# Rod-type electric actuator for bench assembly stations

## Who needs it
A builder of small assembly and test stations wants electric rod actuators for sites without compressed air. They lift, feed and press, two shifts a day.

## Performance
- Stroke 100 mm.
- Thrust 141 N rated, 169 N peak.
- Up to 125 mm/s with a light load.
- Lifts 8 kg upright at 30 mm/s, and holds it when the power fails.
- Returns to a position within 0.05 mm, approached from the same side.
- Rod turns no more than 1° either way.
- Side load on the rod end up to 5 N; heavier loads run on the station's own guide.
- Life: 5 million cycles out and back.
- The rod can be moved by hand for setting up, with the covers on.

## Size and surroundings
- At most 350 mm long retracted, 40 mm wide and 48 mm high, leads excluded.
- At most 1 kg.
- No room for wiring behind the unit.
- Indoors, dry dust, IP40.

## Must fit
- Rod end: M5 female thread, 10 mm deep, held with a 14 mm spanner.
- Front plate: four M4 screws on a 25.5 mm square.
- Base plate: rod axis 18 mm above it; screws in two rows 23 mm apart, at 15, 47 and 155 mm behind the front face; two 3 mm locating pins at 31 mm. Screw size is open.
- The station's 4 mm round magnetic switches, along the sides.
- The station's controller: 24 V DC, about 46 W peak for driving and holding.

## Service
- The drive end can be changed while the rod end stays bolted to the station.

## Volume, cost and making
- 3,000 a year.
- Parts and labour under €240.
- We are a turning and milling shop. We can't grind screw threads or wind coils, and outside mould tools may have one side action at most.

**Design reasoning**

**1. What the rod asks of the drive**

I allow 15 N for seal and guide drag. The screw must then deliver 141 + 15 = 156 N rated and 169 + 15 = 184 N peak. Holding 8 kg takes 8 × 9.81 = 78 N. Side load is worst at full reach, so I size the guides there.

**2. The motor goes in line**

A motor beside the body would shorten the unit. But the body is 34.25 mm high and the smallest suitable motor is 28 mm square: together 62 mm, against limits of 48 mm high and 40 mm wide. In line, the unit is 312.5 mm long, which the 350 mm limit allows. It also needs no belt.

**3. A ball screw of 8 × 2.5 mm, driven directly**

- Speed: 125 / 2.5 = 50 turns a second, or 3,000 rpm.
- Torque at 90 % efficiency: 156 × 0.0025 / (2π × 0.9) = 0.069 N m rated, and 0.081 N m peak. A NEMA 11 stepper gives 0.12 N m at low speed.
- A sliding screw of this lead, with friction of 0.15, is about 42 % efficient. It would need 0.148 N m.
- A 5 mm ball screw would need 0.138 N m.

Both alternatives call for a larger motor. The encoder gives 800 pulses a turn, or 0.003 mm of rod travel each.

**4. Thrust stops before the coupling**

Two 6900 bearings carry the screw. A shim between their outer rings preloads them, so the screw has no end float. Their housing screws into the body against a shoulder. The screw's 6 mm journal is pressed into a connecting shaft, whose hub also clamps the inner rings.

The jaw coupling has 0.8 mm of end room, so no thrust reaches the motor's small bearings.

**5. A round rod, kept from turning inside**

A splined rod would hold its angle but is hard to seal. I use a round 16 mm tube of 304 stainless steel, hard chromed. Its 13 mm bore clears the screw by 2.5 mm a side.

An acetal ring on the piston has four keys that run in grooves of the body. With 0.2 mm of play in a groove, the rod turns about 0.5° each way.

At full reach the tip is 125 mm ahead of the bushing's middle, and the key ring is 33 mm behind it. A side load of 5 N puts 5 × (1 + 125/33) = 24 N on the bushing, or 24 / (16 × 7.5) = 0.2 MPa.

Urethane bumpers stand 2 mm beyond each end of the stroke.

**6. One extrusion does the body's work**

Milling the body from bar would mean cutting key grooves, switch grooves, feet and screw lobes on every piece. At 3,000 a year and €240, a die for 6063-T6 is the better choice. The ends are then bored, the rear one is threaded, and the holes are drilled and tapped.

The feet are 5 mm wide. An M4 would leave 0.5 mm of wall each side; an M3 leaves 1 mm. So the base takes six M3, tightened to 1 N m. At a modest 1 kN a screw they hold 6 × 1,000 × 0.15 = 900 N by friction.

**7. Holding the load when the power fails**

A ball screw runs back under load: 78 N gives 78 × 0.0025 / 2π = 0.031 N m. A bought spring-applied brake holds 0.06 N m.

Behind the motor it would take the shaft end that the encoder and hand setting need. It sits ahead of the motor instead, on an extension of the motor's shaft. That extension runs in the motor's bearings alone, and the rubber spider takes up its small misalignment.

Four M2.5 × 50 screws clamp adapter, brake housing, cover support and motor into one unit.

**8. A drive end that comes off with two screws**

The bearing housing stands 8.5 mm out of the body and centres the motor block. The adapter's spigot centres in the same block. Two M3 cone-point screws from the sides bear on seats offset by 0.2 mm, and so draw the adapter home. I estimate 740 N of draw at 0.3 N m. The body stays on the station.

**9. Leads leave forwards**

Motor, encoder and brake leads run forward under a hood on the rear cap and out through a grommet. The hood brings the height to 43 mm. No lead moves with the rod, so none needs a service loop.

A 6 mm hole in the cap lets a screwdriver reach the slot in the motor's shaft. A rubber plug closes the hole and is prised out for hand setting. The shaft ends 1.5 mm behind the wall, so the plug's bead reaches in only 0.9 mm.

**Making**

- Extruded 6063-T6: body, motor block, adapter and sleeve. Block and adapter are slices, then bored and drilled; the adapter's spigot is turned and its rear step milled.
- Turned 6061-T6, milled where needed: rod cover, piston, bearing housing, retainer, hubs and brake housing. Bearing seats and threads share a chucking where they must run true.
- Milled 6061-T6: cover support, from flat bar.
- Turned free-cutting steel: rod socket and connecting shaft, whose bearing seat and screw bore are ground in one holding. The brake shaft is 303 stainless steel and the bushing phosphor bronze. The rod is drawn tube, tapped at both ends, ground and hard chromed.
- Moulded: NBR seal, spider and hole plug, TPU bumpers, acetal key ring, PC-ABS cap and grommet. The cap has 0.5° of draft and one slide, for its underside.
- Bought: ball screw with nut, motor with encoder, brake, bearings, shims, retaining ring, magnet band, splice, plugs, pins and screws.

**Assembly**

1. Fit magnet and key ring to the piston. Fit bearings, shim and retainer to their housing.
2. Press the screw into the connecting shaft. Bond the piston over the nut and key it with the pin.
3. Add the rear bumper, bearing housing and screw hub, then the rod and socket.
4. Screw this cartridge into the body from behind. Slide the fitted rod cover over the rod and close it with the retaining ring.
5. Bolt on the motor block and add its dowel and the spider.
6. Build the motor unit, with the brake released so that its disc finds the square. Join the halves and tighten the side screws.
7. Press the grommet over the leads, snap the cap on and press the plug into its hole.

**Check against the brief**

- Stroke: met; the piston has 104 mm of travel from bumper to bumper.
- Thrust of 141 and 169 N: met on low-speed torque, 0.069 and 0.081 of 0.12 N m.
- 125 mm/s: to be tested. I expect about 1 kg at that speed, because a stepper's torque falls.
- 8 kg at 30 mm/s: to be tested; I estimate a limit of 35 mm/s.
- Holding 8 kg: met, 0.06 against 0.031 N m. The brake acts through the coupling. If the spider tears, the hubs' jaws still mesh by 4.5 − 0.8 = 3.7 mm, and their 3 mm gaps let the load sink by 3 / (14π) × 2.5 = 0.17 mm. A motor hub that came loose would drop it, so a raised load must be propped before anyone reaches under it.
- Position within 0.05 mm: to be tested.
- Rod rotation: 0.5° of the 1° allowed, with the play as drawn. About 0.4 mm of play would use up the 1°, so the tolerances of extruded groove and moulded key must be worked out before release; key wear is to be tested.
- Side load: pressure is low; wear is to be tested.
- Life: taking the screw's 2 kN as its dynamic rating, (2,000/156)³ million turns at 80 a cycle is about 26 million cycles. Seal, keys, bushing and bearings are to be tested, and so is the motor's heating under its covers over two shifts.
- Hand setting: met where a screwdriver has room behind the unit, with the hole's plug out and 24 V on the brake. The brief leaves no room for wiring there, so I must ask the buyer how much is free. An upright load would then run down, so under one the brake must stay on and the screwdriver turn against its 0.06 N m; how the disc bears this slip is to be tested.
- Size: met; 312.5 × 35 × 43 mm, within 350 × 40 × 48 mm.
- Mass: met; 880 g of the 1 kg allowed.
- Wiring: met; nothing leaves the rear.
- IP40: met, with the plug in. IP40 has to stop a 1 mm wire. The plug closes the cap's 6 mm hole, and the snap tabs' slits are 0.8 mm wide; slits of 1.2 mm would let the wire in.
- Rod end, front plate and base plate: met. The rod end has M5, 10 mm deep, and 14 mm flats; the front has four M4 on a 25.5 mm square. The base lies 18 mm below the axis, with screw rows 23 mm apart at 15, 47 and 155 mm and pin holes at 31 mm. The switches fit their grooves; whether the piston's magnet band trips them reliably is to be tested. Two M4 holes at each end pass 0.57 mm from the switch grooves; what tightening torque this wall bears must be found by test before release. The feet bear no more than 1 N m on their M3 screws.
- Supply: met; 24 × 1.8 + 2.9 = 46 W.
- Changing the drive end: met, but the brake leaves with it, so an upright load must be propped first.
- Cost: not costed; bought parts, tools and our own hours must be added up against the €240 before release. The extrusions, the bought screw, motor and brake, and the single-slide cap tool serve it.

Release waits for the tolerances of groove and key, the M4 tightening torque and the costing. For upright loads it also waits for the brake's slip test.

design.py (build123d, millimetres) builds the pieces and their assembly, and ends with product, the parts list, where each made piece names the folder of its shop programs. Its other words: bodies: what moves as one, the first standing still; joins: how the copies of a body hold; joints: a tree, each at 0 in the pose drawn; stops: copies that meet at the end of a range; couples: gears, screws, belts and cables; cables: drawn only; order: each copy with the way it comes from, and how far; show: about six seconds of the product at work; stands: false if it is held, hung or bolted down; mounted: what a wall, door or bench holds; in_place: wound, tied or threaded where it sits; carries: the load of its use; yearly: how many are made in a year; spec: the ratings, loads, sizes and flows of such a product; drives: what moves each axis; tools: tool points with their payload; unit: two parts of one bought reducer or screw. Part 1 of 2:

FILE: design.py
"""Rod-type electric actuator, frame 16: in-line stepper with brake and cover, ball screw 8 x 2.5, 100 mm stroke.

Each piece is built along its own z, from its front face towards the motor, with y up.
station(y) lays it on the actuator's axis, y mm behind the body's front face; names that end in _AT are such stations.
A turned outline is a list of corners, (diameter, z) or (diameter, z, chamfer).
"""
from math import cos, dist, radians, sin, sqrt, tan

from build123d import *


# ---- Axis and general sizes
AXIS_H = 18
STROKE, OVERTRAVEL, LEAD = 100, 2, 2.5
THRUST, PEAK_THRUST = 141, 169  # N
EDGE, LEAD_IN = 0.3, 0.5  # chamfers
SLIP, PRESS = 0.03, 0.02  # on the diameter
END_ROOM = 0.5  # beyond the end of a part that stops on a shoulder
DRAFT = 0.5
FINE, RELIEF_W = 1, 2  # pitch and relief of all fine threads
PITCH = {2: 0.4, 2.5: 0.45, 3: 0.5, 4: 0.7, 5: 0.8}  # ISO 261 coarse
CLEAR = {2: 2.4, 2.5: 2.9, 4: 4.5}  # ISO 273 medium
HEAD = {2: 3.8, 2.5: 4.5, 4: 7}  # ISO 4762
COUNTERBORE = {2: 4.2, 2.5: 5, 4: 7.4}
KEY = {2: 1.5, 2.5: 2, 4: 3}
POINT = 118  # drill point
TAP_ROOM, REAM_ROOM = 1.5, 0.6  # drilled beyond a blind thread and a blind reamed hole
REAM_STOCK = 0.2
SET_M, SET_KEY, SET_POINT, LOCK_SCREW_L, FLAT_SCREW_L = 3, 1.5, 2.3, 3, 4  # ISO 4026 M3
CONE_POINT = 0.75  # ISO 4027 M3, 90 degrees
BRASS_TIP_L = 0.6  # of the set screw that bears on a thread

# ---- Body
BODY_L, BODY_W = 168, 34
BARREL_D, BARREL_AF, NECK_AF = 32, 31.5, 28
LOBE_SQ, LOBE_D, LOBE_M, LOBE_DEPTH = 25.5, 7, 4, 7
FOOT_ROWS, FOOT_W, FOOT_FLANK = 23, 5, 15
FOOT_HOLES, FOOT_M, FOOT_DEPTH = (15, 47, 155), 3, 5.5  # M3 is the largest thread that the narrow feet bear; tighten to 1 N m
LOCATE_Z, LOCATE_D, LOCATE_SLOT, LOCATE_DEPTH = 31, 3, 4, 3
SWITCH_X, SWITCH_Y, SWITCH_D, SWITCH_MOUTH = 15, -8.6, 4.3, 3  # C-slot for 4 mm round switches
RAIL_TOP, RAIL_H, RAIL_SLOPE = -5.8, 6.1, 30
PROFILE_R, LIP_R = 0.3, 0.2
BORE_D, GUIDE_D, GUIDE_W = 24, 26.4, 10  # four guide grooves under the lobes
FRONT_BORE, FRONT_DEPTH = 28, 21
RING_AT, RING_T, RING_GROOVE_D, RING_GROOVE_W = 1.8, 1.2, 29.4, 1.3  # DIN 472, 28 x 1.2
RING_IN, RING_OFFSET, EYE_X, EYE_Y, EYE_D, EYE_HOLE = 25, 0.8, 4.4, -11.6, 4.8, 2
LUG_Y, LUG_BLEND = -10.2, 1
PILOT_D, PILOT_AT, HOUSING_M, REAR_RELIEF, REAR_FLOOR = 29, 164.5, 28, 28.2, 157
BODY_FRONT = [(FRONT_BORE, 0, EDGE), (FRONT_BORE, FRONT_DEPTH)]
BODY_REAR = [(HOUSING_M, REAR_FLOOR), (HOUSING_M, PILOT_AT), (PILOT_D, PILOT_AT), (PILOT_D, BODY_L, EDGE)]

# ---- Rod and socket
ROD_D, ROD_BORE, ROD_L, ROD_AT = 16, 13, 125.5, -2
ROD_PLAY = 0.09  # the chrome takes 0.02 of it, and the bushing closes by 0.03 as it is pressed in
ROD_M, ROD_THREAD = 14, 9  # both ends
ROD_TIP_D, ROD_RAMP = 15.3, 1  # a lead-in of 17 degrees for the seal; it starts below the socket and the lips
ROD_OUT = [(ROD_TIP_D, 0), (ROD_D - ROD_PLAY, ROD_RAMP), (ROD_D - ROD_PLAY, ROD_L, EDGE)]
SOCKET_AT, SOCKET_D, SOCKET_L = -10.5, 15.5, 14.5
SOCKET_AF, SOCKET_FLAT_L, SOCKET_RUNOUT, SOCKET_NOSE = 14, 6.5, 1, 1.3  # the flats run out in a bevel
SOCKET_HEAD = ROD_AT - SOCKET_AT
TIP_M, TIP_DEPTH = 5, 10
NOSE_RELIEF = 12.5
SOCKET_OUT = [(SOCKET_AF - 0.2, 0), (SOCKET_D, SOCKET_NOSE), (SOCKET_D, SOCKET_HEAD), (ROD_M, SOCKET_HEAD), (ROD_M, SOCKET_L, 0.7)]

# ---- Rod cover, seal, bushing and bumpers
COVER_AT = RING_AT + RING_T
COVER_L, COVER_MOUTH, COVER_LIP = FRONT_DEPTH - COVER_AT, 20, 24
SEAL_GROOVE_D, SEAL_Z, SEAL_W = 24, 1.5, 6
BUSH_D, BUSH_L, BUSH_Z, BUSH_PRESS, BUSH_STOP = 18, 7.5, 8, 0.04, 17
BUMPER_D, BUMPER_BORE, BUMPER_T, BUMPER_FLANGE_D, BUMPER_FLANGE_T = 23.6, 18, 3, 25.6, 1.5
BUMPER_Z, BUMPER_GROOVE_D = BUSH_Z + BUSH_L, 26
COVER_OUT = [(FRONT_BORE - 0.05, 0, EDGE), (FRONT_BORE - 0.05, COVER_L, LEAD_IN)]
COVER_IN = [(COVER_MOUTH, 0, EDGE), (COVER_MOUTH, SEAL_Z + SEAL_W), (BUSH_STOP, SEAL_Z + SEAL_W), (BUSH_STOP, BUSH_Z),
            (BUSH_D, BUSH_Z), (BUSH_D, BUMPER_Z, EDGE), (COVER_LIP, BUMPER_Z), (COVER_LIP, COVER_L, EDGE)]
BUSH_OUT = [(BUSH_D + BUSH_PRESS, 0, EDGE), (BUSH_D + BUSH_PRESS, BUSH_L)]
BUSH_IN = [(ROD_D, 0), (ROD_D, BUSH_L, EDGE)]
SEAL_LIP_D, SEAL_WAIST_D, SEAL_HEEL_D = 15.6, 17.8, 24.4  # the rod bends two thin lips by 0.15; the groove grips the heel by 0.2
SEAL_OUT = [(16.8, 0.1), (19.2, 2), (21.6, 2), (22, SEAL_Z), (SEAL_HEEL_D, SEAL_Z), (SEAL_HEEL_D, 7.3),
            (22.2, 7.3), (21.6, 5.2), (19.4, 5.2), (16.8, 7.1)]
SEAL_IN = [(SEAL_LIP_D, 0.3), (SEAL_LIP_D, 0.55), (SEAL_WAIST_D, 2.4), (SEAL_WAIST_D, 4.8), (SEAL_LIP_D, 6.55), (SEAL_LIP_D, 6.8)]

# ---- Ball screw 8 x 2.5
SCREW_D, SCREW_AT, SCREW_L, JOURNAL_L = 8, 7, 164, 12.5
SCREW_END_D, SCREW_PRESS = 6, 0.012  # H5/p5, pressed to its shoulder; at the least, 0.007, it holds 2 kN and 6 N m
BALL_D, BALL_CIRCLE, TRACK_D, BALLS_A_TURN, BALL_TURNS = 1.6, 8.3, 1.76, 14, 3
NUT_D, NUT_L, NUT_BORE, RETURN_D, RETURN_L = 18, 26, 8.6, 15.8, 3.5
RETURN_SPIGOT, RETURN_SPIGOT_L, RETURN_PRESS = 10.6, 2, 0.08  # each cap is pressed into the nut's end
PIN_D, PIN_L, PIN_FLOOR = 4, 5, 6.3  # ISO 2338
PIN_PLAY = 0.2  # of the key pin in the nut and of the dowel in the adapter, which a shoulder and a spigot locate

# ---- Piston, magnet and rotation stopper
NOSE_L, PISTON_D, PISTON_L = 7, 23.4, 37
PISTON_AT = ROD_AT + ROD_L - NOSE_L
NUT_Z, GREASE_Z, GREASE_D = 10, 17, 4
# The nut's steel face pushes on a shoulder. Its bonded seat keeps it square and takes the pull, 0.3 MPa at a stall; the pin is the key.
PIN_Z, NUT_SHOULDER, RETURN_ROOM = NUT_Z + NUT_L / 2, NUT_Z + RETURN_L, 16
MAGNET_Z, MAGNET_W, MAGNET_D, MAGNET_GAP = 8.5, 5, 23.2, 1
SEAT_D, STOPPER_Z, STOPPER_L = 20.5, 27, 8.8
BEAD_D, BEAD_W, BEAD_GROOVE_D, BEAD_GROOVE_W = 19.9, 1.2, 19.85, 2.5
STOPPER_PLAY = 0.2  # the rod twists 0.5 degrees each way
TONGUE_W, TONGUE_L = 6, 3  # 5 N m on the rod puts under 30 MPa on the flanks of the two tongues
STOPPER_PRESS = 0.08  # of bore and tongues, at the tight end of their draft
SLOT_FLOOR = STOPPER_Z - TONGUE_L - END_ROOM
BEAD_GROOVE_Z, NUT_FLOOR = STOPPER_Z + STOPPER_L + STOPPER_PLAY - BEAD_GROOVE_W, NUT_Z - END_ROOM
PISTON_OUT = [(ROD_M, 0, 0.7), (ROD_M, NOSE_L), (PISTON_D, NOSE_L, EDGE), (PISTON_D, STOPPER_Z, EDGE),
              (SEAT_D, STOPPER_Z), (SEAT_D, PISTON_L, 0.4)]
PISTON_IN = [(NUT_BORE, 0), (NUT_BORE, NUT_FLOOR, EDGE), (RETURN_ROOM, NUT_FLOOR), (RETURN_ROOM, NUT_SHOULDER),
             (NUT_D, NUT_SHOULDER), (NUT_D, PISTON_L, EDGE)]

# ---- Fixed bearing
BEARING_BORE, BEARING_D, BEARING_W = 10, 22, 6  # two of 6900, seats k5 and H7, both rings clamped
# A shim parts the outer rings. It is picked 0.01 thicker than the pair's end float, so clamping the inner rings preloads them back to back.
BEARING_Z, SHIM_T, SHIM_D = 4.5, 0.1, 21.9
HOUSING_AT, HOUSING_L, HOUSING_LIP, HOUSING_RELIEF = REAR_FLOOR + BUMPER_FLANGE_T, 18, 19, 26.6
HOUSING_AF, HOUSING_FLAT_L = 27, 5
PILOT_Z = PILOT_AT - HOUSING_AT
RETAINER_M, RETAINER_L, RETAINER_BORE, RETAINER_RECESS, RETAINER_RELIEF = 24, 4.4, 14, 0.5, 24.2
SPANNER_CIRCLE, SPANNER_D, SPANNER_DEPTH = 18, 2, 2.5
BEARING_AT, BEARING_END = HOUSING_AT + BEARING_Z, BEARING_Z + 2 * BEARING_W
OUTER_RING_AT, HOUSING_FLOOR = BEARING_AT - SHIM_T / 2, BEARING_END + SHIM_T / 2
HOUSING_OUT = [(HOUSING_M, 0, 0.7), (HOUSING_M, PILOT_Z), (PILOT_D - SLIP, PILOT_Z), (PILOT_D - SLIP, HOUSING_L, LEAD_IN)]
HOUSING_IN = [(RETAINER_M, 0), (RETAINER_M, BEARING_Z + RELIEF_W), (BEARING_D, BEARING_Z + RELIEF_W, EDGE),
              (BEARING_D, HOUSING_FLOOR), (HOUSING_LIP, HOUSING_FLOOR), (HOUSING_LIP, HOUSING_L)]
RETAINER_OUT = [(RETAINER_M, 0), (RETAINER_M, RETAINER_L, 0.7)]
RETAINER_IN = [(RETAINER_BORE, 0), (RETAINER_BORE, RETAINER_L - RETAINER_RECESS),
               (HOUSING_LIP, RETAINER_L - RETAINER_RECESS), (HOUSING_LIP, RETAINER_L)]
COLLAR_D, STUB_M, STUB_Z, STUB_RELIEF, SHAFT_L = 12.5, 8, BEARING_END - 0.5, 6.5, 22.8
HOLD_KEY, HOLD_DEPTH, HOLD_DRILL, HOLD_DRILL_L = 3, 3, 3.05, 4  # for an ISO 2936 key, which holds the shaft while the hub is tightened
SHAFT_OUT = [(COLLAR_D, 0, EDGE), (COLLAR_D, BEARING_Z), (BEARING_BORE, BEARING_Z), (BEARING_BORE, STUB_Z, EDGE),
             (STUB_M, STUB_Z), (STUB_M, SHAFT_L, 0.7)]
SHAFT_BORE_L = JOURNAL_L + END_ROOM

# ---- Jaw coupling, size 14
HUB_D, JAW_BORE, JAW_L, JAW_GAP = 14, 9, 4.5, 3
JAW_PLAY = 0.8  # end room of jaws, spider and motor hub, which keeps thrust off the motor's bearings
SCREW_HUB_AT, SCREW_HUB_L, MOTOR_HUB_L = HOUSING_AT + BEARING_END, 6.5, 5.5
HUB_AF, HUB_FLAT_L = 12, 3  # spanner flats on the screw hub
SPIDER_AT, SPIDER_L = SCREW_HUB_AT + SCREW_HUB_L, JAW_L
SPIDER_BORE, SPIDER_RING, SPIDER_SQUEEZE = 5.6, 8.6, 0.2
MOTOR_HUB_AT = SPIDER_AT + JAW_L + JAW_PLAY + MOTOR_HUB_L

# ---- Motor face, NEMA 11
MOTOR_SQ, MOTOR_HOLES, MOTOR_M, MOTOR_TAP = 28, 23, 2.5, 4.5
MOTOR_PILOT, MOTOR_PILOT_L = 22, 1.5
MOTOR_SHAFT, MOTOR_SHAFT_L, FLAT_Y, FLAT_L = 5, 20, 2, 16.5

# ---- Motor block and adapter
BLOCK_SQ, BLOCK_CORNER, BLOCK_L, ADAPTER_L = 35, 2, 16, 8
ADAPTER_AT = BODY_L + BLOCK_L
SIDE_SCREW_Z, SIDE_SCREW_L, SIDE_SCREW_MOUTH = 13, 6, 3.4
BLOCK_SEAT, BLOCK_GRIP, BLOCK_SCREW_L = 8.7, 10, 16
SPIGOT_D, SPIGOT_L = 25, 6
# The side screws' cone points bear on the front flanks of two 90 degree seats. At 0.3 N m they draw the adapter home with 740 N.
CONE_SEAT_D, CONE_SEAT_DRILL, CONE_DRAW = 3.6, 1.2, 0.2
CONE_SEAT_X, CONE_SEAT_Z = (SPIGOT_D - SLIP) / 2, SIDE_SCREW_Z - BLOCK_L + CONE_DRAW
ADAPTER_BORE, PAD_L, TIE_SEAT, TIE_L = 20, 2, 6, 50
DOWEL_D, DOWEL_L, DOWEL_Y, DOWEL_HOLE = 2.5, 6, -15, 3.2  # ISO 2338, shut in between its two holes
BLOCK_IN = [(PILOT_D, 0, EDGE), (PILOT_D, BLOCK_SEAT), (SPIGOT_D, BLOCK_SEAT), (SPIGOT_D, BLOCK_L, EDGE)]
SPIGOT_OUT = [(SPIGOT_D - SLIP, -SPIGOT_L, EDGE), (SPIGOT_D - SLIP, 0)]
ADAPTER_IN = [(ADAPTER_BORE, -SPIGOT_L, EDGE), (ADAPTER_BORE, ADAPTER_L), (MOTOR_PILOT, ADAPTER_L), (MOTOR_PILOT, ADAPTER_L + PAD_L, EDGE)]

# ---- Sleeve, rear cap and grommet
SHELL_W, SHELL_R, WALL = 34.9, 3, 1.2
SHELL_H, SHELL_Y = 33.3, 0.8
SHELL_TOP, SHELL_BOTTOM = SHELL_Y + SHELL_H / 2, SHELL_Y - SHELL_H / 2
SLEEVE_AT, SLEEVE_L, CAP_L = ADAPTER_AT + ADAPTER_L, 42.5, 66.5
CAP_AT = SLEEVE_AT + SLEEVE_L
PAD_INSET = WALL + 0.15  # the two seats inside the sleeve
CAP_FLOOR = 1.05  # at the mouth
FLUTE_X, FLUTE_W, FLUTE_FLANK = 8.5, 7.2, 55
FLUTE_DEPTH = 0.1  # at the mouth; the flutes follow the floor's draft to 0.7 at the back
RIB_Z, RIB_T, RIB_RAMP, RIB_PLAY, SIDE_RIB_Y, ROOF_RIB_X = 38, 0.9, 6, 0.25, 6, 12  # they steady the cap on the motor
HOOD_W, HOOD_H, HOOD_L, HOOD_LEAN, HOOD_SLOPE, HOOD_BLEND = 24.2, 7.5, 62.7, 15, 45, 0.6
SEAM_FOOT, SEAM_TOP, GROMMET_L, GROMMET_GRIP, GROMMET_PLAY = 5, 11, 15, 8, 0.1
GRIP_SHARE, THROAT_SHARE = 0.9, 0.75  # of a lead's diameter
SLITS_Y, SLIT_W, SLIT_L = (6, -8.4), 0.8, 10  # too narrow for the 1 mm wire of IP40
# The cap's mouth has 0.3 of play on the support. Only its thicker tabs spring against the cheeks, so the barbs catch with
# their full height, which is all that strips off the core. They go on with about 15 N and off with 70 to 110 N.
TAB_T, BARB_H, BARB_W, BARB_RAMP, BARB_BACK = 1.4, 0.3, 12, 1.1, 25
BARB_PLAY = 0.2  # behind each barb, so that it drops in before the cap meets the sleeve
TAB_Y = sum(SLITS_Y) / 2
OVERRIDE_D, PANEL_W, PANEL_H, PANEL_Y, PANEL_DEPTH = 6, 12, 5, 8, 0.2
HOLE_PLUG_D, HOLE_PLUG_T, HOLE_PLUG_BEAD_D, HOLE_PLUG_BEAD_L = 9, 1, 6.8, 0.9  # the bead stays 0.6 clear of the motor's shaft
HOLE_PLUG_HEAD = HOLE_PLUG_BEAD_L + WALL
HOLE_PLUG_OUT = [(OVERRIDE_D - 0.4, 0), (HOLE_PLUG_BEAD_D, LEAD_IN), (HOLE_PLUG_BEAD_D, HOLE_PLUG_BEAD_L), (OVERRIDE_D, HOLE_PLUG_BEAD_L),
                 (OVERRIDE_D, HOLE_PLUG_HEAD), (HOLE_PLUG_D, HOLE_PLUG_HEAD), (HOLE_PLUG_D, HOLE_PLUG_HEAD + HOLE_PLUG_T, EDGE)]

# ---- Leads: (x, height above the axis, diameter) at the grommet
MOTOR_LEAD, ENCODER_LEAD = (-0.6, 20, 5), (5.8, 20, 5)
BRAKE_LEAD = (-5.9, 19.3, 3.5)
TURN_X, TURN_AT, BEND_R = -16.5, 226, 15.5  # the leads run on over the sleeve's far edge to their plugs
WIRE_D, WIRE_AT, WIRE_Y, WIRE_XS = 1.2, 208, 14.9, (-6.6, -5.2)  # the brake's own two wires
SPLICE_AT, SPLICE_L, SPLICE_W, SPLICE_H = 256, 12, 5, 8
PLUG_X, PLUG_AT, PLUG_SQ, PLUG_L, PLUG_R = -30, 42, 20, 25, 2
BOOT_L, BOOT_WALL, TAIL_L, TAIL_SECTION = 65, 1, 15, (12, 10, 4)
PLUG_CORE, PLUG_KEY, CONTACT, CONTACT_PITCH, CONTACT_ROWS, CONTACT_DEPTH = (16, 11), (8, 7.5), (1.4, 2), 2.5, 4, 8
BRAKE_PLUG_X, BRAKE_PLUG_AT, BRAKE_PLUG_W, BRAKE_PLUG_H, BRAKE_PLUG_L, BRAKE_PLUG_KEY = -48, 66, 10, 8, 24, (3, 5.5, 12)

# ---- Brake, its housing and shaft, and the cover support
BRAKE_HOUSING_AT, MOTOR_AT = SLEEVE_AT + PAD_L, CAP_AT + PAD_L
SUPPORT_L, SUPPORT_SPIGOT, CHEEK_L, CHEEK_GAP = 6, 1.5, 2.5, MOTOR_SQ + 0.3
CHEEK_RAMP, CHEEK_ANGLE = 2, 30  # lead-in for the cap
SUPPORT_AT = MOTOR_AT - SUPPORT_L
CATCH_W, CATCH_AF, CATCH_END = 2.5, 30.8, SUPPORT_L
NOTCH_W, NOTCH_Y = 6, 14
BRAKE_HOUSING_L, BRAKE_HOUSING_R, BRAKE_ROOM, BRAKE_WALL, BRAKE_LIP = SUPPORT_AT - BRAKE_HOUSING_AT, 1.5, 25, 6.5, 9
HUB_ROOM_D, HUB_ROOM_Z = 15, MOTOR_HUB_AT + JAW_PLAY - BRAKE_HOUSING_AT  # a recess behind the motor hub
WINDOW_Z, WINDOW_W = 13, 6  # open to the rear, so that the brake slides in with its wires, splice and plug on
BRAKE_AT, BRAKE_D, BRAKE_BORE, YOKE_L, YOKE_SEAT = BRAKE_HOUSING_AT + BRAKE_WALL, 24, 9, 12, 2.5
BRAKE_CIRCLE, BRAKE_M, BRAKE_TAP, BRAKE_SCREW_L, BRAKE_GRIP = 16, 2, 4, 8, 5
COIL_IN, COIL_OUT, COIL_L, SPRING_D, SPRING_WIRE, SPRING_L = 13.5, 20, 7, 11.2, 0.8, 5
AIR_GAP, PLATE_T, PLATE_BORE, SPRING_SEAT_T, DISC_D, POST_D, POST_CIRCLE = 0.15, 1.5, 12, 0.5, 19, 1.8, 22
# The brake shaft runs in the motor's two bearings alone; the spider takes up what it is off the screw's axis, 0.15 at most.
# Its bore's floor stops on the motor shaft's tip, with the muff 1 clear of the pilot, and the motor hub stops on its shoulder.
BRAKE_SHAFT_AT, BRAKE_SHAFT_L, BRAKE_SHAFT_D, RAMP_L = MOTOR_HUB_AT - MOTOR_HUB_L, 47.2, 7, 1.5
SHOULDER_Z, SQUARE_AF, SQUARE_D, SQUARE_Z = MOTOR_HUB_L, 7.2, 8.8, 24
MUFF_D, MUFF_Z, MUFF_SCREWS_Z = 12, 32.5, (36, 43)
MUFF_FLOOR, JOURNAL_FLAT_L = MOTOR_AT - MOTOR_SHAFT_L - BRAKE_SHAFT_AT, SHOULDER_Z - END_ROOM
BRAKE_HOUSING_IN = [(BRAKE_LIP, -MOTOR_PILOT_L), (BRAKE_LIP, BRAKE_WALL, EDGE), (BRAKE_D, BRAKE_WALL), (BRAKE_D, BRAKE_WALL + YOKE_SEAT, EDGE),
                    (BRAKE_ROOM, BRAKE_WALL + YOKE_SEAT), (BRAKE_ROOM, BRAKE_HOUSING_L, EDGE)]
PILOT_OUT = [(MOTOR_PILOT - SLIP, -MOTOR_PILOT_L, EDGE), (MOTOR_PILOT - SLIP, 0)]
JOURNAL_D = MOTOR_SHAFT - 0.01  # g6
BRAKE_JOURNAL = [(JOURNAL_D, 0, EDGE), (JOURNAL_D, SHOULDER_Z)]
BRAKE_SHANK = [(BRAKE_SHAFT_D, SHOULDER_Z, EDGE), (BRAKE_SHAFT_D, SQUARE_Z), (SQUARE_D, SQUARE_Z + RAMP_L),
               (SQUARE_D, MUFF_Z), (MUFF_D, MUFF_Z, EDGE), (MUFF_D, BRAKE_SHAFT_L, EDGE)]
MUFF_IN = [(MOTOR_SHAFT - REAM_STOCK, MUFF_FLOOR), (MOTOR_SHAFT - REAM_STOCK, MUFF_FLOOR + REAM_ROOM),
           (MOTOR_SHAFT, MUFF_FLOOR + REAM_ROOM), (MOTOR_SHAFT, BRAKE_SHAFT_L, EDGE)]

# ---- Stepper motor with encoder
STACK_Z, REAR_BELL_Z, ENCODER_Z, MOTOR_L = 8.5, 36, 52.5, 61.8
BELL_CORNER, STACK_CORNER, BELL_BORE, BELL_ROOM = 1.5, 2.5, 8, 4.5
BELL_SCREW_L, BELL_HOLE, BELL_RELIEF, BELL_RELIEF_R, HAND_SLOT_W, HAND_SLOT_DEPTH = 45, 2.6, 2.5, 6, 0.8, 1.5
STATOR_BORE, STATOR_SLOT_D, POLES, POLE_W, SHOE_T, SHOE_GAP = 16, 24, 8, 2.8, 0.9, 1.8
SHOE_TEETH, SHOE_SLOT_W, SHOE_SLOT_DEPTH = 5, 0.6, 0.3  # at the pitch of the rotor's teeth
WINDING_R, WINDING_H, WINDING_T = 8.9, 2.6, 1.9
ROTOR_D, ROTOR_TEETH, ROTOR_TOOTH, ROTOR_MAGNET_D, ROTOR_MAGNET_L = 15.9, 50, 0.5, 14, 2
SMALL_BEARING_D, SMALL_BEARING_W = 11, 5  # 685
SHOULDER_D, SHAFT_CHAMFER = 6.5, 0.8
MOTOR_BEARINGS_Z = (0.5, REAR_BELL_Z + BELL_ROOM)
ENCODER_SQ, ENCODER_WALL, BOARD_T, BOARD_SQ, CODE_DISC_D, CODE_DISC_Z = 27, 1, 0.8, 24, 18, 3.5
CODE_DISC_T, CODE_HUB_D, CODE_HUB_L, CODE_GAP, BOARD_CORNER, ENCODER_HOLE = 0.3, 9, 3.5, 0.5, 3, 7
BOARD_PARTS = {"light barrier": ((0, -9), (7, 5, 6)), "lead socket": ((0, 10.8), (8, 2.4, 6)), "line driver": ((7.5, 3), (4, 5, 2.3))}
ENCODER_SCREWS, ENCODER_M, ENCODER_SCREW_L, ENCODER_TAP, ENCODER_BOSS = ((-9.5, 6.5), (9.5, -6.5)), 2, 10, 4, 5.6
MOTOR_OUTLET_Z, ENCODER_OUTLET_Z, OUTLET_D, SHRINK_D, SHRINK_L = 42, 57.5, 3, 5.6, 12
MOTOR_SHRINK_Z, ENCODER_SHRINK_Z, MOTOR_BUSH, ENCODER_BUSH = 33, 41, (8, 10, 1), (7, 5)

UP = (Align.CENTER, Align.CENTER, Align.MIN)
DOWN = (Align.CENTER, Align.CENTER, Align.MAX)
ABOVE = (Align.CENTER, Align.MIN, Align.MIN)
ACROSS = (0, 90, 0)
CUT = Mode.SUBTRACT


# ---------------------------------------------------------------- Sketches and features
def chamfered(corners):
    """The (diameter, z) points of a run of corners, with their chamfers worked out."""
    points = [corners[0][:2]]
    for before, (d, z, *size), after in zip(corners, corners[1:], corners[2:]):
        if not size:
            points.append((d, z))
            continue
        for to_d, to_z, *_ in (before, after):
            share = size[0] / dist((d / 2, z), (to_d / 2, to_z))
            points.append((d + (to_d - d) * share, z + (to_z - z) * share))
    return points + [corners[-1][:2]]


def half_section(outside, inside=None):
    """The sketch of a turned piece."""
    loop = outside + (inside or [(0, outside[0][1]), (0, outside[-1][1])])[::-1]
    with BuildSketch(Plane.XZ) as section:
        Polygon(*[(d / 2, z) for d, z in chamfered([loop[-1], *loop, loop[0]])[1:-1]], align=None)
    return section.sketch


def bore_section(inside):
    """The sketch of a stepped bore, whose end chamfers open outwards."""
    wide = 2 * BLOCK_SQ
    return half_section(chamfered([(wide, inside[0][1]), *inside, (wide, inside[-1][1])])[1:-1])


def band(inner, outer, z, width):
    """The sketch of a plain ring or groove."""
    return half_section([(outer, z), (outer, z + width)], [(inner, z), (inner, z + width)])


def point_length(d):
    return d / 2 / tan(radians(POINT / 2))


def drilled(d, depth):
    """A blind hole along +z of the current locations."""
    Cylinder(d / 2, depth, align=UP, mode=CUT)
    with Locations((0, 0, depth)):
        Cone(d / 2, 0, point_length(d), align=UP, mode=CUT)


def tapped(m, depth):
    drilled(m - PITCH[m], depth + TAP_ROOM)
    Cylinder(m / 2, depth, align=UP, mode=CUT)


def reamed(d, depth):
    drilled(round(d, 1) - REAM_STOCK, depth + REAM_ROOM)
    Cylinder(d / 2, depth, align=UP, mode=CUT)


def cross_hole(d, z, floor=0):
    """A radial hole from above, down to floor."""
    with Locations(Plane((0, floor, z), z_dir=(0, 1, 0))):
        Cylinder(d / 2, BLOCK_SQ / 2, align=UP, mode=CUT)


def cut_square(side, corner):
    with BuildSketch() as outline:
        Rectangle(side, side)
        chamfer(outline.vertices(), corner)
    return outline.sketch


def shell_outline(inset=0):
    with BuildSketch() as outline:
        with Locations((0, SHELL_Y)):
            RectangleRounded(SHELL_W - 2 * inset, SHELL_H - 2 * inset, SHELL_R - inset)
    return outline.sketch


def square_of(side):
    return [(x * side / 2, y * side / 2) for x, y in ((1, 1), (-1, 1), (-1, -1), (1, -1))]


def circle_of(d, count, start=0):
    return [(d / 2 * cos(radians(start + 360 * k / count)), d / 2 * sin(radians(start + 360 * k / count))) for k in range(count)]


LOBES, TIES, BRAKE_HOLES = square_of(LOBE_SQ), square_of(MOTOR_HOLES), circle_of(BRAKE_CIRCLE, 3, 30)
FEET = [(side * FOOT_ROWS / 2, z) for z in FOOT_HOLES for side in (1, -1)]


def guide_outline(play=0):
    """The bore with its four guide grooves."""
    with BuildSketch() as outline:
        for angle in (45, -45):
            Rectangle(BARREL_D, GUIDE_W - play, rotation=angle)
        Circle(GUIDE_D / 2 - play, mode=Mode.INTERSECT)
        Circle((BORE_D - play) / 2)
    return outline.sketch


def body_section():
    flank = (AXIS_H - LOBE_SQ / 2) * tan(radians(FOOT_FLANK))
    with BuildSketch() as section:
        Circle(BARREL_D / 2)
        with Locations((0, BARREL_AF / 2)):
            Rectangle(BARREL_AF, BLOCK_SQ, align=(Align.CENTER, Align.MAX), mode=Mode.INTERSECT)
        Rectangle(BARREL_AF, LOBE_SQ / 2, align=(Align.CENTER, Align.MAX))
        Rectangle(NECK_AF, LOBE_SQ)
        Rectangle(LOBE_SQ, NECK_AF / 2, align=(Align.CENTER, Align.MIN))
        with Locations(*LOBES):
            Circle(LOBE_D / 2)
        with Locations((0, -AXIS_H)), GridLocations(FOOT_ROWS, 0, 2, 1):
            Polygon((-FOOT_W / 2, 0), (FOOT_W / 2, 0), (FOOT_W / 2 + flank, AXIS_H - LOBE_SQ / 2),
                    (-FOOT_W / 2 - flank, AXIS_H - LOBE_SQ / 2), align=None)
        with Locations((0, RAIL_TOP)):
            Rectangle(BODY_W, RAIL_H, align=(Align.CENTER, Align.MAX))
            Trapezoid(BODY_W, -RAIL_TOP, RAIL_SLOPE, align=(Align.CENTER, Align.MIN))
        fillet([v for v in section.vertices() if min(abs(v.X), abs(v.Y)) > LOBE_D / 2], PROFILE_R)
        with Locations((0, SWITCH_Y)), PolarLocations(SWITCH_X, 2):
            Circle(SWITCH_D / 2, mode=CUT)
            Rectangle(SWITCH_D, SWITCH_MOUTH, align=(Align.MIN, Align.CENTER), mode=CUT)
        fillet([v for v in section.vertices() if abs(abs(v.Y - SWITCH_Y) - SWITCH_MOUTH / 2) < 0.01], LIP_R)
        add(guide_outline(), mode=CUT)
        fillet([v for v in section.face().inner_wires()[0].vertices() if abs(v.Y) > 1], PROFILE_R)
    return section.sketch


# ---------------------------------------------------------------- Body and rod guide
def make_body():
    with BuildPart() as body:
        extrude(body_section(), BODY_L)
        revolve(bore_section(BODY_FRONT), Axis.Z, mode=CUT)
        revolve(band(0, RING_GROOVE_D, COVER_AT - RING_GROOVE_W, RING_GROOVE_W), Axis.Z, mode=CUT)
        revolve(bore_section(BODY_REAR), Axis.Z, mode=CUT)
        revolve(band(0, REAR_RELIEF, REAR_FLOOR, RELIEF_W), Axis.Z, mode=CUT)
        with Locations(Plane.XY, Plane((0, 0, BODY_L), z_dir=(0, 0, -1))), Locations(*LOBES):
            tapped(LOBE_M, LOBE_DEPTH)
        with Locations(*[Plane((x, -AXIS_H, z), z_dir=(0, 1, 0)) for x, z in FEET]):
            tapped(FOOT_M, FOOT_DEPTH)
        with BuildSketch(Plane.XZ.offset(AXIS_H)):
            with Locations((FOOT_ROWS / 2, LOCATE_Z)):
                Circle(LOCATE_D / 2)
            with Locations((-FOOT_ROWS / 2, LOCATE_Z)):
                SlotOverall(LOCATE_SLOT, LOCATE_D)
        extrude(amount=-LOCATE_DEPTH, mode=CUT)
    return body.part


def make_rod_cover():
    with BuildPart() as cover:
        revolve(half_section(COVER_OUT, COVER_IN), Axis.Z)
        revolve(band(0, SEAL_GROOVE_D, SEAL_Z, SEAL_W), Axis.Z, mode=CUT)
        revolve(band(0, BUMPER_GROOVE_D, BUMPER_Z, BUMPER_FLANGE_T), Axis.Z, mode=CUT)
    return cover.part


def make_bushing():
    with BuildPart() as bushing:
        revolve(half_section(BUSH_OUT, BUSH_IN), Axis.Z)
    return bushing.part


def make_rod_seal():
    """The front lip scrapes the rod, the rear lip keeps the grease in."""
    with BuildPart() as seal:
        revolve(half_section(SEAL_OUT, SEAL_IN), Axis.Z)
    return seal.part


def make_bumper():
    with BuildPart() as bumper:
        revolve(band(BUMPER_BORE, BUMPER_D, 0, BUMPER_T), Axis.Z)
        revolve(band(BUMPER_BORE, BUMPER_FLANGE_D, 0, BUMPER_FLANGE_T), Axis.Z)
    return bumper.part


# ---------------------------------------------------------------- Sliding link
def make_rod():
    with BuildPart() as rod:
        revolve(half_section(ROD_OUT, [(ROD_BORE, 0), (ROD_BORE, ROD_L)]), Axis.Z)
        with Locations((0, 0, 0), (0, 0, ROD_L - ROD_THREAD)):
            Cylinder(ROD_M / 2, ROD_THREAD, align=UP, mode=CUT)
    return rod.part


def make_rod_socket():
    with BuildPart() as socket:
        revolve(half_section(SOCKET_OUT), Axis.Z)
        revolve(band(NOSE_RELIEF, ROD_D, SOCKET_HEAD, RELIEF_W), Axis.Z, mode=CUT)
        for plane in (Plane.XZ, Plane.YZ):
            with BuildSketch(plane), PolarLocations(SOCKET_AF / 2, 2):
                Polygon((0, -SOCKET_FLAT_L), (SOCKET_RUNOUT, -SOCKET_FLAT_L - SOCKET_RUNOUT),
                        (SOCKET_RUNOUT, SOCKET_FLAT_L + SOCKET_RUNOUT), (0, SOCKET_FLAT_L), align=None)
            extrude(amount=ROD_D / 2, both=True, mode=CUT)
        tapped(TIP_M, TIP_DEPTH)
    return socket.part


def make_piston():
    with BuildPart() as piston:
        revolve(half_section(PISTON_OUT, PISTON_IN), Axis.Z)
        revolve(band(NOSE_RELIEF, ROD_D, NOSE_L - RELIEF_W, RELIEF_W), Axis.Z, mode=CUT)
        revolve(band(SEAT_D, BORE_D, MAGNET_Z, MAGNET_W), Axis.Z, mode=CUT)
        revolve(band(BEAD_GROOVE_D, BORE_D, BEAD_GROOVE_Z, BEAD_GROOVE_W), Axis.Z, mode=CUT)
        cross_hole(PIN_D - PRESS, PIN_Z)
        cross_hole(GREASE_D, GREASE_Z)
        with Locations((0, 0, SLOT_FLOOR)):
            Box(BORE_D, TONGUE_W, PISTON_L, align=UP, mode=CUT)
    return piston.part


def stopper_bore():
    return bore_section([(SEAT_D + STOPPER_PRESS, 0, EDGE), (SEAT_D - STOPPER_PRESS, STOPPER_L - 2 * BEAD_W),
                         (BEAD_D, STOPPER_L - BEAD_W), (BEAD_D, STOPPER_L)])


def make_rotation_stopper():
    """Its four keys slide in the body, two opposed tongues sit tight in the piston's slots and its bead snaps behind the piston's lip."""
    length = STOPPER_L + TONGUE_L
    inner, taper = NUT_D + STOPPER_PLAY, 2 * tan(radians(DRAFT))
    with BuildPart() as stopper:
        extrude(guide_outline(STOPPER_PLAY), STOPPER_L, taper=DRAFT)
        fillet([e for e in stopper.edges() if 1 < e.center().Z < STOPPER_L - 1 and abs(e.center().Y) > 1], PROFILE_R)
        revolve(stopper_bore(), Axis.Z, mode=CUT)
        with BuildPart() as tongues:
            with BuildSketch(Plane.XY.offset(STOPPER_L)):
                Rectangle(GUIDE_D, TONGUE_W + STOPPER_PRESS)
            extrude(amount=-length, taper=DRAFT)
            chamfer(tongues.edges().group_by(Axis.Z)[0], LEAD_IN)
            revolve(half_section([(PISTON_D - taper * length, -TONGUE_L), (PISTON_D, STOPPER_L)],
                                 [(inner + taper * length, -TONGUE_L), (inner, STOPPER_L)]), Axis.Z, mode=Mode.INTERSECT)
    return stopper.part


# ---------------------------------------------------------------- Fixed bearing and coupling
def make_connecting_shaft():
    with BuildPart() as shaft:
        revolve(half_section(SHAFT_OUT), Axis.Z)
        revolve(band(STUB_RELIEF, COLLAR_D, STUB_Z, RELIEF_W), Axis.Z, mode=CUT)
        reamed(SCREW_END_D, SHAFT_BORE_L)
        Cone(SCREW_END_D / 2 + EDGE, SCREW_END_D / 2, EDGE, align=UP, mode=CUT)
        with Locations(Plane((0, 0, SHAFT_L), z_dir=(0, 0, -1))):
            drilled(HOLD_DRILL, HOLD_DRILL_L)
            Cone(HOLD_DRILL / 2 + EDGE, HOLD_DRILL / 2, EDGE, align=UP, mode=CUT)
        with BuildSketch(Plane.XY.offset(SHAFT_L)):
            RegularPolygon(HOLD_KEY / 2, 6, major_radius=False)
        extrude(amount=-HOLD_DEPTH, mode=CUT)
    return shaft.part


def make_bearing_housing():
    with BuildPart() as housing:
        revolve(half_section(HOUSING_OUT, HOUSING_IN), Axis.Z)
        revolve(band(HOUSING_RELIEF, PILOT_D, PILOT_Z - RELIEF_W, RELIEF_W), Axis.Z, mode=CUT)
        revolve(band(0, RETAINER_RELIEF, BEARING_Z, RELIEF_W), Axis.Z, mode=CUT)
        with Locations((0, 0, HOUSING_L)), PolarLocations(HOUSING_AF / 2, 2):
            Box(PILOT_D, PILOT_D, HOUSING_FLAT_L, align=(Align.MIN, Align.CENTER, Align.MAX), mode=CUT)
    return housing.part


def make_bearing_retainer():
    with BuildPart() as retainer:
        revolve(half_section(RETAINER_OUT, RETAINER_IN), Axis.Z)
        with PolarLocations(SPANNER_CIRCLE / 2, 2):
            drilled(SPANNER_D, SPANNER_DEPTH)
    return retainer.part


def jaw_hub(length, bore, jaws_at):
    """The jaws' flanks end in a lead-in for the spider."""
    with BuildPart() as hub:
        with BuildSketch(Plane.XY.offset(length)), PolarLocations(JAW_GAP / sqrt(2), 2, jaws_at):
            Polygon((0, 0), (HUB_D, -HUB_D), (HUB_D, HUB_D), align=None)
        extrude(amount=JAW_L)
        chamfer(hub.edges().group_by(Axis.Z)[-1], LEAD_IN)
        revolve(band(JAW_BORE, HUB_D, length, JAW_L), Axis.Z, mode=Mode.INTERSECT)
        revolve(half_section([(HUB_D, 0, LEAD_IN), (HUB_D, length)], [(bore, 0, EDGE), (bore, length)]), Axis.Z)
        cross_hole(SET_M, length / 2)
    return hub.part


def make_screw_hub():
    """Threaded M8 x 1: it is also the nut that clamps the bearings' inner rings."""
    with BuildPart() as hub:
        add(jaw_hub(SCREW_HUB_L, STUB_M, 90))
        with Locations((0, 0, SCREW_HUB_L)), PolarLocations(HUB_AF / 2, 2):
            Box(HUB_D, HUB_D, HUB_FLAT_L, align=(Align.MIN, Align.CENTER, Align.MAX), mode=CUT)
    return hub.part


def make_motor_hub():
    return jaw_hub(MOTOR_HUB_L, MOTOR_SHAFT, 0)


def make_spider():
    """Its legs have a lead-in at both ends."""
    with BuildPart() as legs:
        Box(HUB_D, JAW_GAP + SPIDER_SQUEEZE, SPIDER_L, align=UP)
        chamfer(legs.edges().filter_by(Axis.X), LEAD_IN)
    with BuildPart() as spider:
        for angle in (45, -45):
            add(legs.part, rotation=(0, 0, angle))
        Cylinder(HUB_D / 2 - 0.1, SPIDER_L, align=UP, mode=Mode.INTERSECT)
        Cylinder(SPIDER_RING / 2, SPIDER_L, align=UP)
        Hole(SPIDER_BORE / 2)
    return spider.part


# ---------------------------------------------------------------- Motor mount and brake housing
def make_motor_block():
    with BuildPart() as block:
        extrude(cut_square(BLOCK_SQ, BLOCK_CORNER), BLOCK_L)
        revolve(bore_section(BLOCK_IN), Axis.Z, mode=CUT)
        with Locations((0, 0, BLOCK_L)), Locations(*LOBES):
            CounterBoreHole(CLEAR[LOBE_M] / 2, COUNTERBORE[LOBE_M] / 2, BLOCK_L - BLOCK_GRIP)
        with Locations(*[Plane((side * BLOCK_SQ / 2, 0, SIDE_SCREW_Z), z_dir=(side, 0, 0)) for side in (1, -1)]):
            CounterSinkHole(SET_M / 2, SIDE_SCREW_MOUTH / 2, BLOCK_SQ / 2, 90)
        with Locations(Plane((0, DOWEL_Y, BLOCK_L), z_dir=(0, 0, -1))):
            reamed(DOWEL_D - PRESS, DOWEL_HOLE)
    return block.part


def make_motor_adapter():
    with BuildPart() as adapter:
        extrude(cut_square(BLOCK_SQ, BLOCK_CORNER), ADAPTER_L)
        extrude(shell_outline(PAD_INSET), ADAPTER_L + PAD_L)
        revolve(half_section(SPIGOT_OUT), Axis.Z)
        revolve(bore_section(ADAPTER_IN), Axis.Z, mode=CUT)
        with Locations(Plane.YX), Locations(*TIES):
            CounterBoreHole(CLEAR[MOTOR_M] / 2, COUNTERBORE[MOTOR_M] / 2, TIE_SEAT)
        with Locations((0, DOWEL_Y)):
            drilled(DOWEL_D + PIN_PLAY, DOWEL_HOLE + END_ROOM)
        with Locations(*[Plane((side * CONE_SEAT_X, 0, CONE_SEAT_Z), z_dir=(side, 0, 0)) for side in (1, -1)]):
            CounterSinkHole(CONE_SEAT_DRILL / 2, CONE_SEAT_D / 2, SPIGOT_L, 90)
    return adapter.part


def make_brake_housing():
    with BuildPart() as housing:
        with BuildSketch():
            RectangleRounded(MOTOR_SQ, MOTOR_SQ, BRAKE_HOUSING_R)
            with Locations(*TIES):
                Circle(CLEAR[MOTOR_M] / 2, mode=CUT)
        extrude(amount=BRAKE_HOUSING_L)
        revolve(half_section(PILOT_OUT), Axis.Z)
        revolve(bore_section(BRAKE_HOUSING_IN), Axis.Z, mode=CUT)
        with Locations((0, 0, HUB_ROOM_Z)):
            Cylinder(HUB_ROOM_D / 2, MOTOR_PILOT_L, align=DOWN, mode=CUT)
        with Locations(*[Plane((x, y, -MOTOR_PILOT_L), z_dir=(0, 0, -1)) for x, y in BRAKE_HOLES]):
            CounterBoreHole(CLEAR[BRAKE_M] / 2, COUNTERBORE[BRAKE_M] / 2, MOTOR_PILOT_L + BRAKE_WALL - BRAKE_GRIP)
        with BuildSketch(Plane.XZ), Locations((-BRAKE_LEAD[0], BRAKE_HOUSING_L)):
            SlotCenterToCenter(2 * (BRAKE_HOUSING_L - WINDOW_Z), WINDOW_W, rotation=90)
        extrude(amount=-MOTOR_SQ, mode=CUT)
    return housing.part


def make_brake_shaft():
    """It lengthens the motor's shaft through the brake, whose disc floats on its square."""
    with BuildPart() as shaft:
        revolve(half_section(BRAKE_JOURNAL + BRAKE_SHANK), Axis.Z)
        with PolarLocations(SQUARE_AF / 2, 4):
            Box(MUFF_D, MUFF_D, MUFF_Z, align=(Align.MIN, Align.CENTER, Align.MIN), mode=CUT)
        with Locations((0, FLAT_Y)):
            Box(MOTOR_SHAFT, MOTOR_SHAFT, JOURNAL_FLAT_L, align=ABOVE, mode=CUT)
        revolve(bore_section(MUFF_IN), Axis.Z, mode=CUT)
        for z in MUFF_SCREWS_Z:
            cross_hole(SET_M, z)
    return shaft.part


def make_cover_support():
    """It closes the brake housing, centres the motor, carries the sleeve and gives the cap's barbs their catch."""
    cheek_x, end = SHELL_W / 2 - PAD_INSET, SUPPORT_L + CHEEK_L
    with BuildPart() as support:
        extrude(shell_outline(PAD_INSET), end)
        with BuildSketch(Plane.XZ):
            Polygon((cheek_x, end - CHEEK_RAMP), (SHELL_W / 2, end), (cheek_x - CHEEK_RAMP * tan(radians(CHEEK_ANGLE)), end), align=None)
            mirror(about=Plane.YZ)
        extrude(amount=SHELL_H, both=True, mode=CUT)
        revolve(half_section([(BRAKE_ROOM - SLIP, -SUPPORT_SPIGOT, EDGE), (BRAKE_ROOM - SLIP, 0)]), Axis.Z)
        with Locations((0, 0, SUPPORT_L)):
            Box(CHEEK_GAP, BLOCK_SQ, CHEEK_L, align=UP, mode=CUT)
        revolve(bore_section([(MOTOR_PILOT, -SUPPORT_SPIGOT), (MOTOR_PILOT, SUPPORT_L, EDGE)]), Axis.Z, mode=CUT)
        with Locations((0, 0, CATCH_END)), PolarLocations(CATCH_AF / 2, 2):
            Box(CATCH_W, BLOCK_SQ, CATCH_W, align=(Align.MIN, Align.CENTER, Align.MAX), mode=CUT)
        with Locations(*TIES):
            Hole(CLEAR[MOTOR_M] / 2)
        with BuildSketch(), Locations((-BRAKE_LEAD[0], NOTCH_Y + NOTCH_W / 2)):
            SlotCenterToCenter(2 * WIRE_D, NOTCH_W)
        extrude(amount=SUPPORT_L, mode=CUT)
    return support.part


# ---------------------------------------------------------------- Covers
def make_sleeve():
    with BuildPart() as sleeve:
        extrude(shell_outline(), SLEEVE_L)
        extrude(shell_outline(WALL), SLEEVE_L, mode=CUT)
    return sleeve.part


def cap_box(inset=0, floor=0, floor_draft=0):
    """The cap without its hood, or with its walls given the room in it."""
    length = CAP_L - inset
    with BuildPart() as box:
        for z in (0, length):
            wall = inset + z * tan(radians(DRAFT))  # sides and roof have draft
            with BuildSketch(Plane.XY.offset(z)), Locations((0, SHELL_TOP - wall)):
                Rectangle(SHELL_W - 2 * wall, SHELL_H - wall - floor - z * tan(radians(floor_draft)), align=(Align.CENTER, Align.MAX))
        loft(ruled=True)
        fillet([e for e in box.edges() if e.center().Z > 0.1], SHELL_R - inset)
    return box.part


def hood(inset=0, foot=SHELL_TOP - 3, sloped=False):
    """The cable hood from the height foot up; sloped gives it the grommet's front."""
    top = SHELL_TOP + HOOD_H - inset
    width = HOOD_W + 2 * (SHELL_TOP - foot) * tan(radians(HOOD_LEAN)) - 2 * inset / cos(radians(HOOD_LEAN))
    back = Plane((0, SHELL_TOP, HOOD_L), z_dir=(0, sin(radians(HOOD_LEAN)), cos(radians(HOOD_LEAN))))
    front = Plane((0, SHELL_TOP, 0), z_dir=(0, cos(radians(HOOD_SLOPE)), -sin(radians(HOOD_SLOPE))))
    start = -HOOD_H if sloped else 0
    with BuildPart() as shape:
        with BuildSketch(Plane.XY.offset(start)), Locations((0, foot)):
            Trapezoid(width, top - foot, 90 - HOOD_LEAN, align=(Align.CENTER, Align.MIN))
        extrude(amount=CAP_L - start, taper=0 if sloped else DRAFT)
        split(bisect_by=back.offset(-inset), keep=Keep.BOTTOM)
        if sloped:
            split(bisect_by=front, keep=Keep.BOTTOM)
        fillet([e for e in shape.edges() if e.center().Y > foot + 1 and e.center().Z > start + 0.1], SHELL_R - inset)
    return shape.part

def cap_skin():
    with BuildPart() as skin:
        add(cap_box())
        add(hood())
        roof = skin.faces().filter_by(lambda f: f.normal_at().Y > 0.99 and f.center().Y < SHELL_TOP).sort_by(SortBy.AREA)[-1]
        fillet([e for e in roof.edges() if abs(e.center().X) < HOOD_W / 2 + 0.2 and 1 < e.center().Z < HOOD_L + 0.4], HOOD_BLEND)
        with Locations((0, PANEL_Y, CAP_L)):
            Box(PANEL_W, PANEL_H, PANEL_DEPTH, align=DOWN, mode=CUT)
        with BuildSketch(), Locations((0, SHELL_BOTTOM + FLUTE_DEPTH)), GridLocations(2 * FLUTE_X, 0, 2, 1):
            Trapezoid(FLUTE_W + 2 * WALL / tan(radians(FLUTE_FLANK)), WALL, FLUTE_FLANK, align=(Align.CENTER, Align.MAX))
        extrude(amount=CAP_L, dir=(0, sin(radians(DRAFT)), cos(radians(DRAFT))), mode=CUT)
    return skin.part


def cap_ribs():
    """Two ribs on each side wall and two under the roof, each with a ramp for the motor's rear bell."""
    end = CAP_L - WALL / 2
    room = MOTOR_SQ + 2 * RIB_PLAY
    ramp_top = room + 2 * (end - RIB_Z - RIB_RAMP) * tan(radians(DRAFT))
    with BuildPart() as ribs:
        with BuildSketch(Plane.XY.offset(RIB_Z)):
            with GridLocations(0, 2 * SIDE_RIB_Y, 1, 2):
                Rectangle(SHELL_W, RIB_T)
            with Locations((0, SHELL_TOP)), GridLocations(2 * ROOF_RIB_X, 0, 2, 1):
                Rectangle(RIB_T, HOOD_H, align=(Align.CENTER, Align.MAX))
        extrude(amount=end - RIB_Z, taper=-DRAFT)
        add(cap_box(WALL / 2), mode=Mode.INTERSECT)
        for z, side in ((RIB_Z, SHELL_W - 2 * WALL), (RIB_Z + RIB_RAMP, ramp_top), (end, room)):
            with BuildSketch(Plane.XY.offset(z)):
                Rectangle(side, side)
        loft(ruled=True, mode=CUT)
    return ribs.part


def ahead_of_seam():
    """Side view of the grommet's share of the hood."""
    knee = SHELL_TOP + (SEAM_TOP - SEAM_FOOT) * tan(radians(HOOD_SLOPE))
    high = SHELL_TOP + 3 * HOOD_H
    with BuildSketch(Plane.YZ) as side:
        Polygon((SHELL_TOP, -HOOD_H), (high, -HOOD_H), (high, SEAM_TOP), (knee, SEAM_TOP), (SHELL_TOP, SEAM_FOOT), align=None)
    return side.sketch


def make_rear_cap():
    tab_x, barb_z, slope = SHELL_W / 2 - TAB_T, PAD_L - BARB_PLAY, tan(radians(BARB_BACK))
    depth = CAP_L - WALL
    lean = depth * tan(radians(DRAFT))
    with BuildPart() as cap:
        add(cap_skin())
        add(cap_box(WALL, CAP_FLOOR, DRAFT), mode=CUT)
        add(hood(WALL), mode=CUT)
        with BuildSketch(Plane.XZ.offset(-TAB_Y)):
            Polygon((tab_x, 0), (tab_x + EDGE, 0), (tab_x + EDGE - lean, depth), (tab_x - lean, depth), align=None)
            mirror(about=Plane.YZ)
        extrude(amount=SLITS_Y[0] - TAB_Y, both=True)
        add(cap_ribs())
        extrude(ahead_of_seam(), SHELL_W, both=True, mode=CUT)
        with BuildSketch(Plane.YZ), Locations(*[(y, 0) for y in SLITS_Y]):
            SlotOverall(2 * SLIT_L, SLIT_W, rotation=90)
        extrude(amount=SHELL_W, both=True, mode=CUT)
        with BuildSketch(Plane.XZ.offset(-TAB_Y)):
            Polygon((tab_x + EDGE, 0), (tab_x + EDGE, barb_z + EDGE * slope), (tab_x - BARB_H, barb_z - BARB_H * slope),
                    (tab_x - BARB_H, BARB_RAMP), (tab_x, 0), align=None)
            mirror(about=Plane.YZ)
        extrude(amount=BARB_W / 2, both=True)
        with Locations((0, 0, CAP_L)):
            Hole(OVERRIDE_D / 2, 2 * WALL)
    return cap.part


def lead_holes():
    """Three keyholes, open below, that go over the leads and squeeze them, and a common channel behind them."""
    with BuildPart() as holes:
        for x, y, d in (MOTOR_LEAD, ENCODER_LEAD, BRAKE_LEAD):
            with BuildSketch(), Locations((-x, y)):
                Circle(GRIP_SHARE * d / 2)
                Rectangle(THROAT_SHARE * d, HOOD_H, align=(Align.CENTER, Align.MAX))
            extrude(amount=GROMMET_GRIP, taper=-DRAFT)
        x, y, d = ENCODER_LEAD
        with BuildSketch(Plane.XY.offset(GROMMET_GRIP)), Locations((0, y)):
            SlotCenterToCenter(2 * x, d + GROMMET_PLAY)
            Rectangle(2 * x + d + GROMMET_PLAY, HOOD_H, align=(Align.CENTER, Align.MAX))
        extrude(amount=GROMMET_L - GROMMET_GRIP, taper=-DRAFT)
    return holes.part


def make_grommet():
    """The hood's sloping front. Its plug sits in the hood's mouth, and the sleeve's end keeps it there."""
    with BuildPart() as grommet:
        add(hood(WALL + GROMMET_PLAY, foot=SHELL_TOP - WALL))
        split(bisect_by=Plane.XY.offset(GROMMET_L), keep=Keep.BOTTOM)
        extrude(ahead_of_seam(), SHELL_W, both=True, mode=CUT)
        with BuildPart():
            add(hood(sloped=True))
            extrude(ahead_of_seam(), SHELL_W, both=True, mode=Mode.INTERSECT)
        add(lead_holes(), mode=CUT)
    return grommet.part


def make_hole_plug():
    """It closes the cap's override hole and is prised out for hand setting."""
    with BuildPart() as plug:
        revolve(half_section(HOLE_PLUG_OUT), Axis.Z)
    return plug.part


# ---------------------------------------------------------------- Standard parts
def make_cap_screw(m, length):
    with BuildPart() as screw:
        revolve(half_section([(m, -length, 0.12 * m), (m, 0), (HEAD[m], 0), (HEAD[m], m, 0.08 * m)]), Axis.Z)
        with BuildSketch(Plane.XY.offset(m)):
            RegularPolygon(KEY[m] / 2, 6, major_radius=False)
        extrude(amount=-0.55 * m, mode=CUT)
    return screw.part


def make_set_screw(length, point=SET_POINT, brass_tip=0):
    with BuildPart() as screw:
        revolve(half_section([(SET_M, -length, (SET_M - point) / 2), (SET_M, 0)]), Axis.Z)
        if brass_tip:
            Cylinder(point / 2, length + brass_tip, align=DOWN)
        with BuildSketch():
            RegularPolygon(SET_KEY / 2, 6, major_radius=False)
        extrude(amount=-0.4 * length, mode=CUT)
    return screw.part


def make_pin(d, length):
    with BuildPart() as pin:
        revolve(half_section([(d, 0, d / 10), (d, length, d / 10)]), Axis.Z)
    return pin.part


def make_inner_ring(bore, d, width):
    with BuildPart() as ring:
        revolve(band(bore, bore + 0.32 * (d - bore), 0, width), Axis.Z)
    return ring.part


def make_outer_ring(bore, d, width):
    inner = bore + 0.36 * (d - bore)
    with BuildPart() as ring:
        revolve(half_section([(d, 0, EDGE), (d, width, EDGE)], [(inner, 0), (inner, width)]), Axis.Z)
    return ring.part


def make_shim():
    with BuildPart() as shim:
        revolve(band(HOUSING_LIP, SHIM_D, 0, SHIM_T), Axis.Z)
    return shim.part


def make_retaining_ring():
    with BuildPart() as ring:
        with BuildSketch() as outline:
            Circle(RING_GROOVE_D / 2)
            with Locations((0, -RING_OFFSET)):
                Circle(RING_IN / 2, mode=CUT)
            with Locations((0, LUG_Y)):
                Rectangle(RING_GROOVE_D, EYE_D, align=(Align.CENTER, Align.MAX))
            Rectangle(2 * EYE_X, RING_GROOVE_D, align=(Align.CENTER, Align.MAX), mode=CUT)
            with Locations((0, EYE_Y - EYE_D / 2)), GridLocations(2 * EYE_X, 0, 2, 1):
                SlotCenterToCenter(EYE_D, EYE_D, rotation=90)
            Circle(RING_GROOVE_D / 2, mode=Mode.INTERSECT)
            fillet([v for v in outline.vertices() if abs(v.Y - LUG_Y) < 0.01 and dist((v.X, v.Y), (0, 0)) < FRONT_BORE / 2], LUG_BLEND)
            with Locations((0, EYE_Y)), GridLocations(2 * EYE_X, 0, 2, 1):
                Circle(EYE_HOLE / 2, mode=CUT)
        extrude(amount=RING_T)
    return ring.part


def make_magnet():
    with BuildPart() as magnet:
        revolve(band(SEAT_D + 2 * SLIP, MAGNET_D, 0, MAGNET_W), Axis.Z)
        Box(MAGNET_GAP, MAGNET_D, MAGNET_W, align=ABOVE, mode=CUT)
    return magnet.part


# ---------------------------------------------------------------- Bought ball screw
def make_ball_screw():
    journal_z = SCREW_L - JOURNAL_L
    with BuildPart() as turn:
        with BuildLine():
            Helix(LEAD, LEAD, BALL_CIRCLE / 2)
        with BuildSketch(Plane.XZ), Locations((BALL_CIRCLE / 2, 0)):
            Circle(TRACK_D / 2)
        sweep(is_frenet=True)
    with BuildPart() as screw:
        Cylinder(SCREW_D / 2, journal_z, rotation=(0, 0, 90), align=UP)
        with Locations(*[(0, 0, k * LEAD) for k in range(-1, int(journal_z / LEAD))]):
            add(turn.part, mode=CUT)
        revolve(half_section([(SCREW_END_D + SCREW_PRESS, journal_z), (SCREW_END_D + SCREW_PRESS, SCREW_L, EDGE)]), Axis.Z)
    return screw.part


def make_ball_nut():
    """With its loaded balls, which lie in the screw's track."""
    length = NUT_L - 2 * RETURN_L
    first = (length - BALL_TURNS * LEAD) / 2
    from_tip = PISTON_AT + NUT_Z + RETURN_L - SCREW_AT
    heights = [first + k * LEAD / BALLS_A_TURN for k in range(BALL_TURNS * BALLS_A_TURN)]
    with BuildPart() as nut:
        revolve(half_section([(NUT_D - SLIP, 0, EDGE), (NUT_D - SLIP, length, EDGE)], [(NUT_BORE, 0), (NUT_BORE, length)]), Axis.Z)
        with Locations((0, 0, 0), (0, 0, length - RETURN_SPIGOT_L)):
            Cylinder(RETURN_SPIGOT / 2, RETURN_SPIGOT_L, align=UP, mode=CUT)
        cross_hole(PIN_D + PIN_PLAY, length / 2, PIN_FLOOR)
        cross_hole(GREASE_D / 2, GREASE_Z - NUT_Z - RETURN_L)
        with Locations(*[Rot(0, 0, 360 * (from_tip + z) / LEAD) * Pos(BALL_CIRCLE / 2, 0, z) for z in heights]):
            Sphere(BALL_D / 2, rotation=ACROSS)
    return nut.part
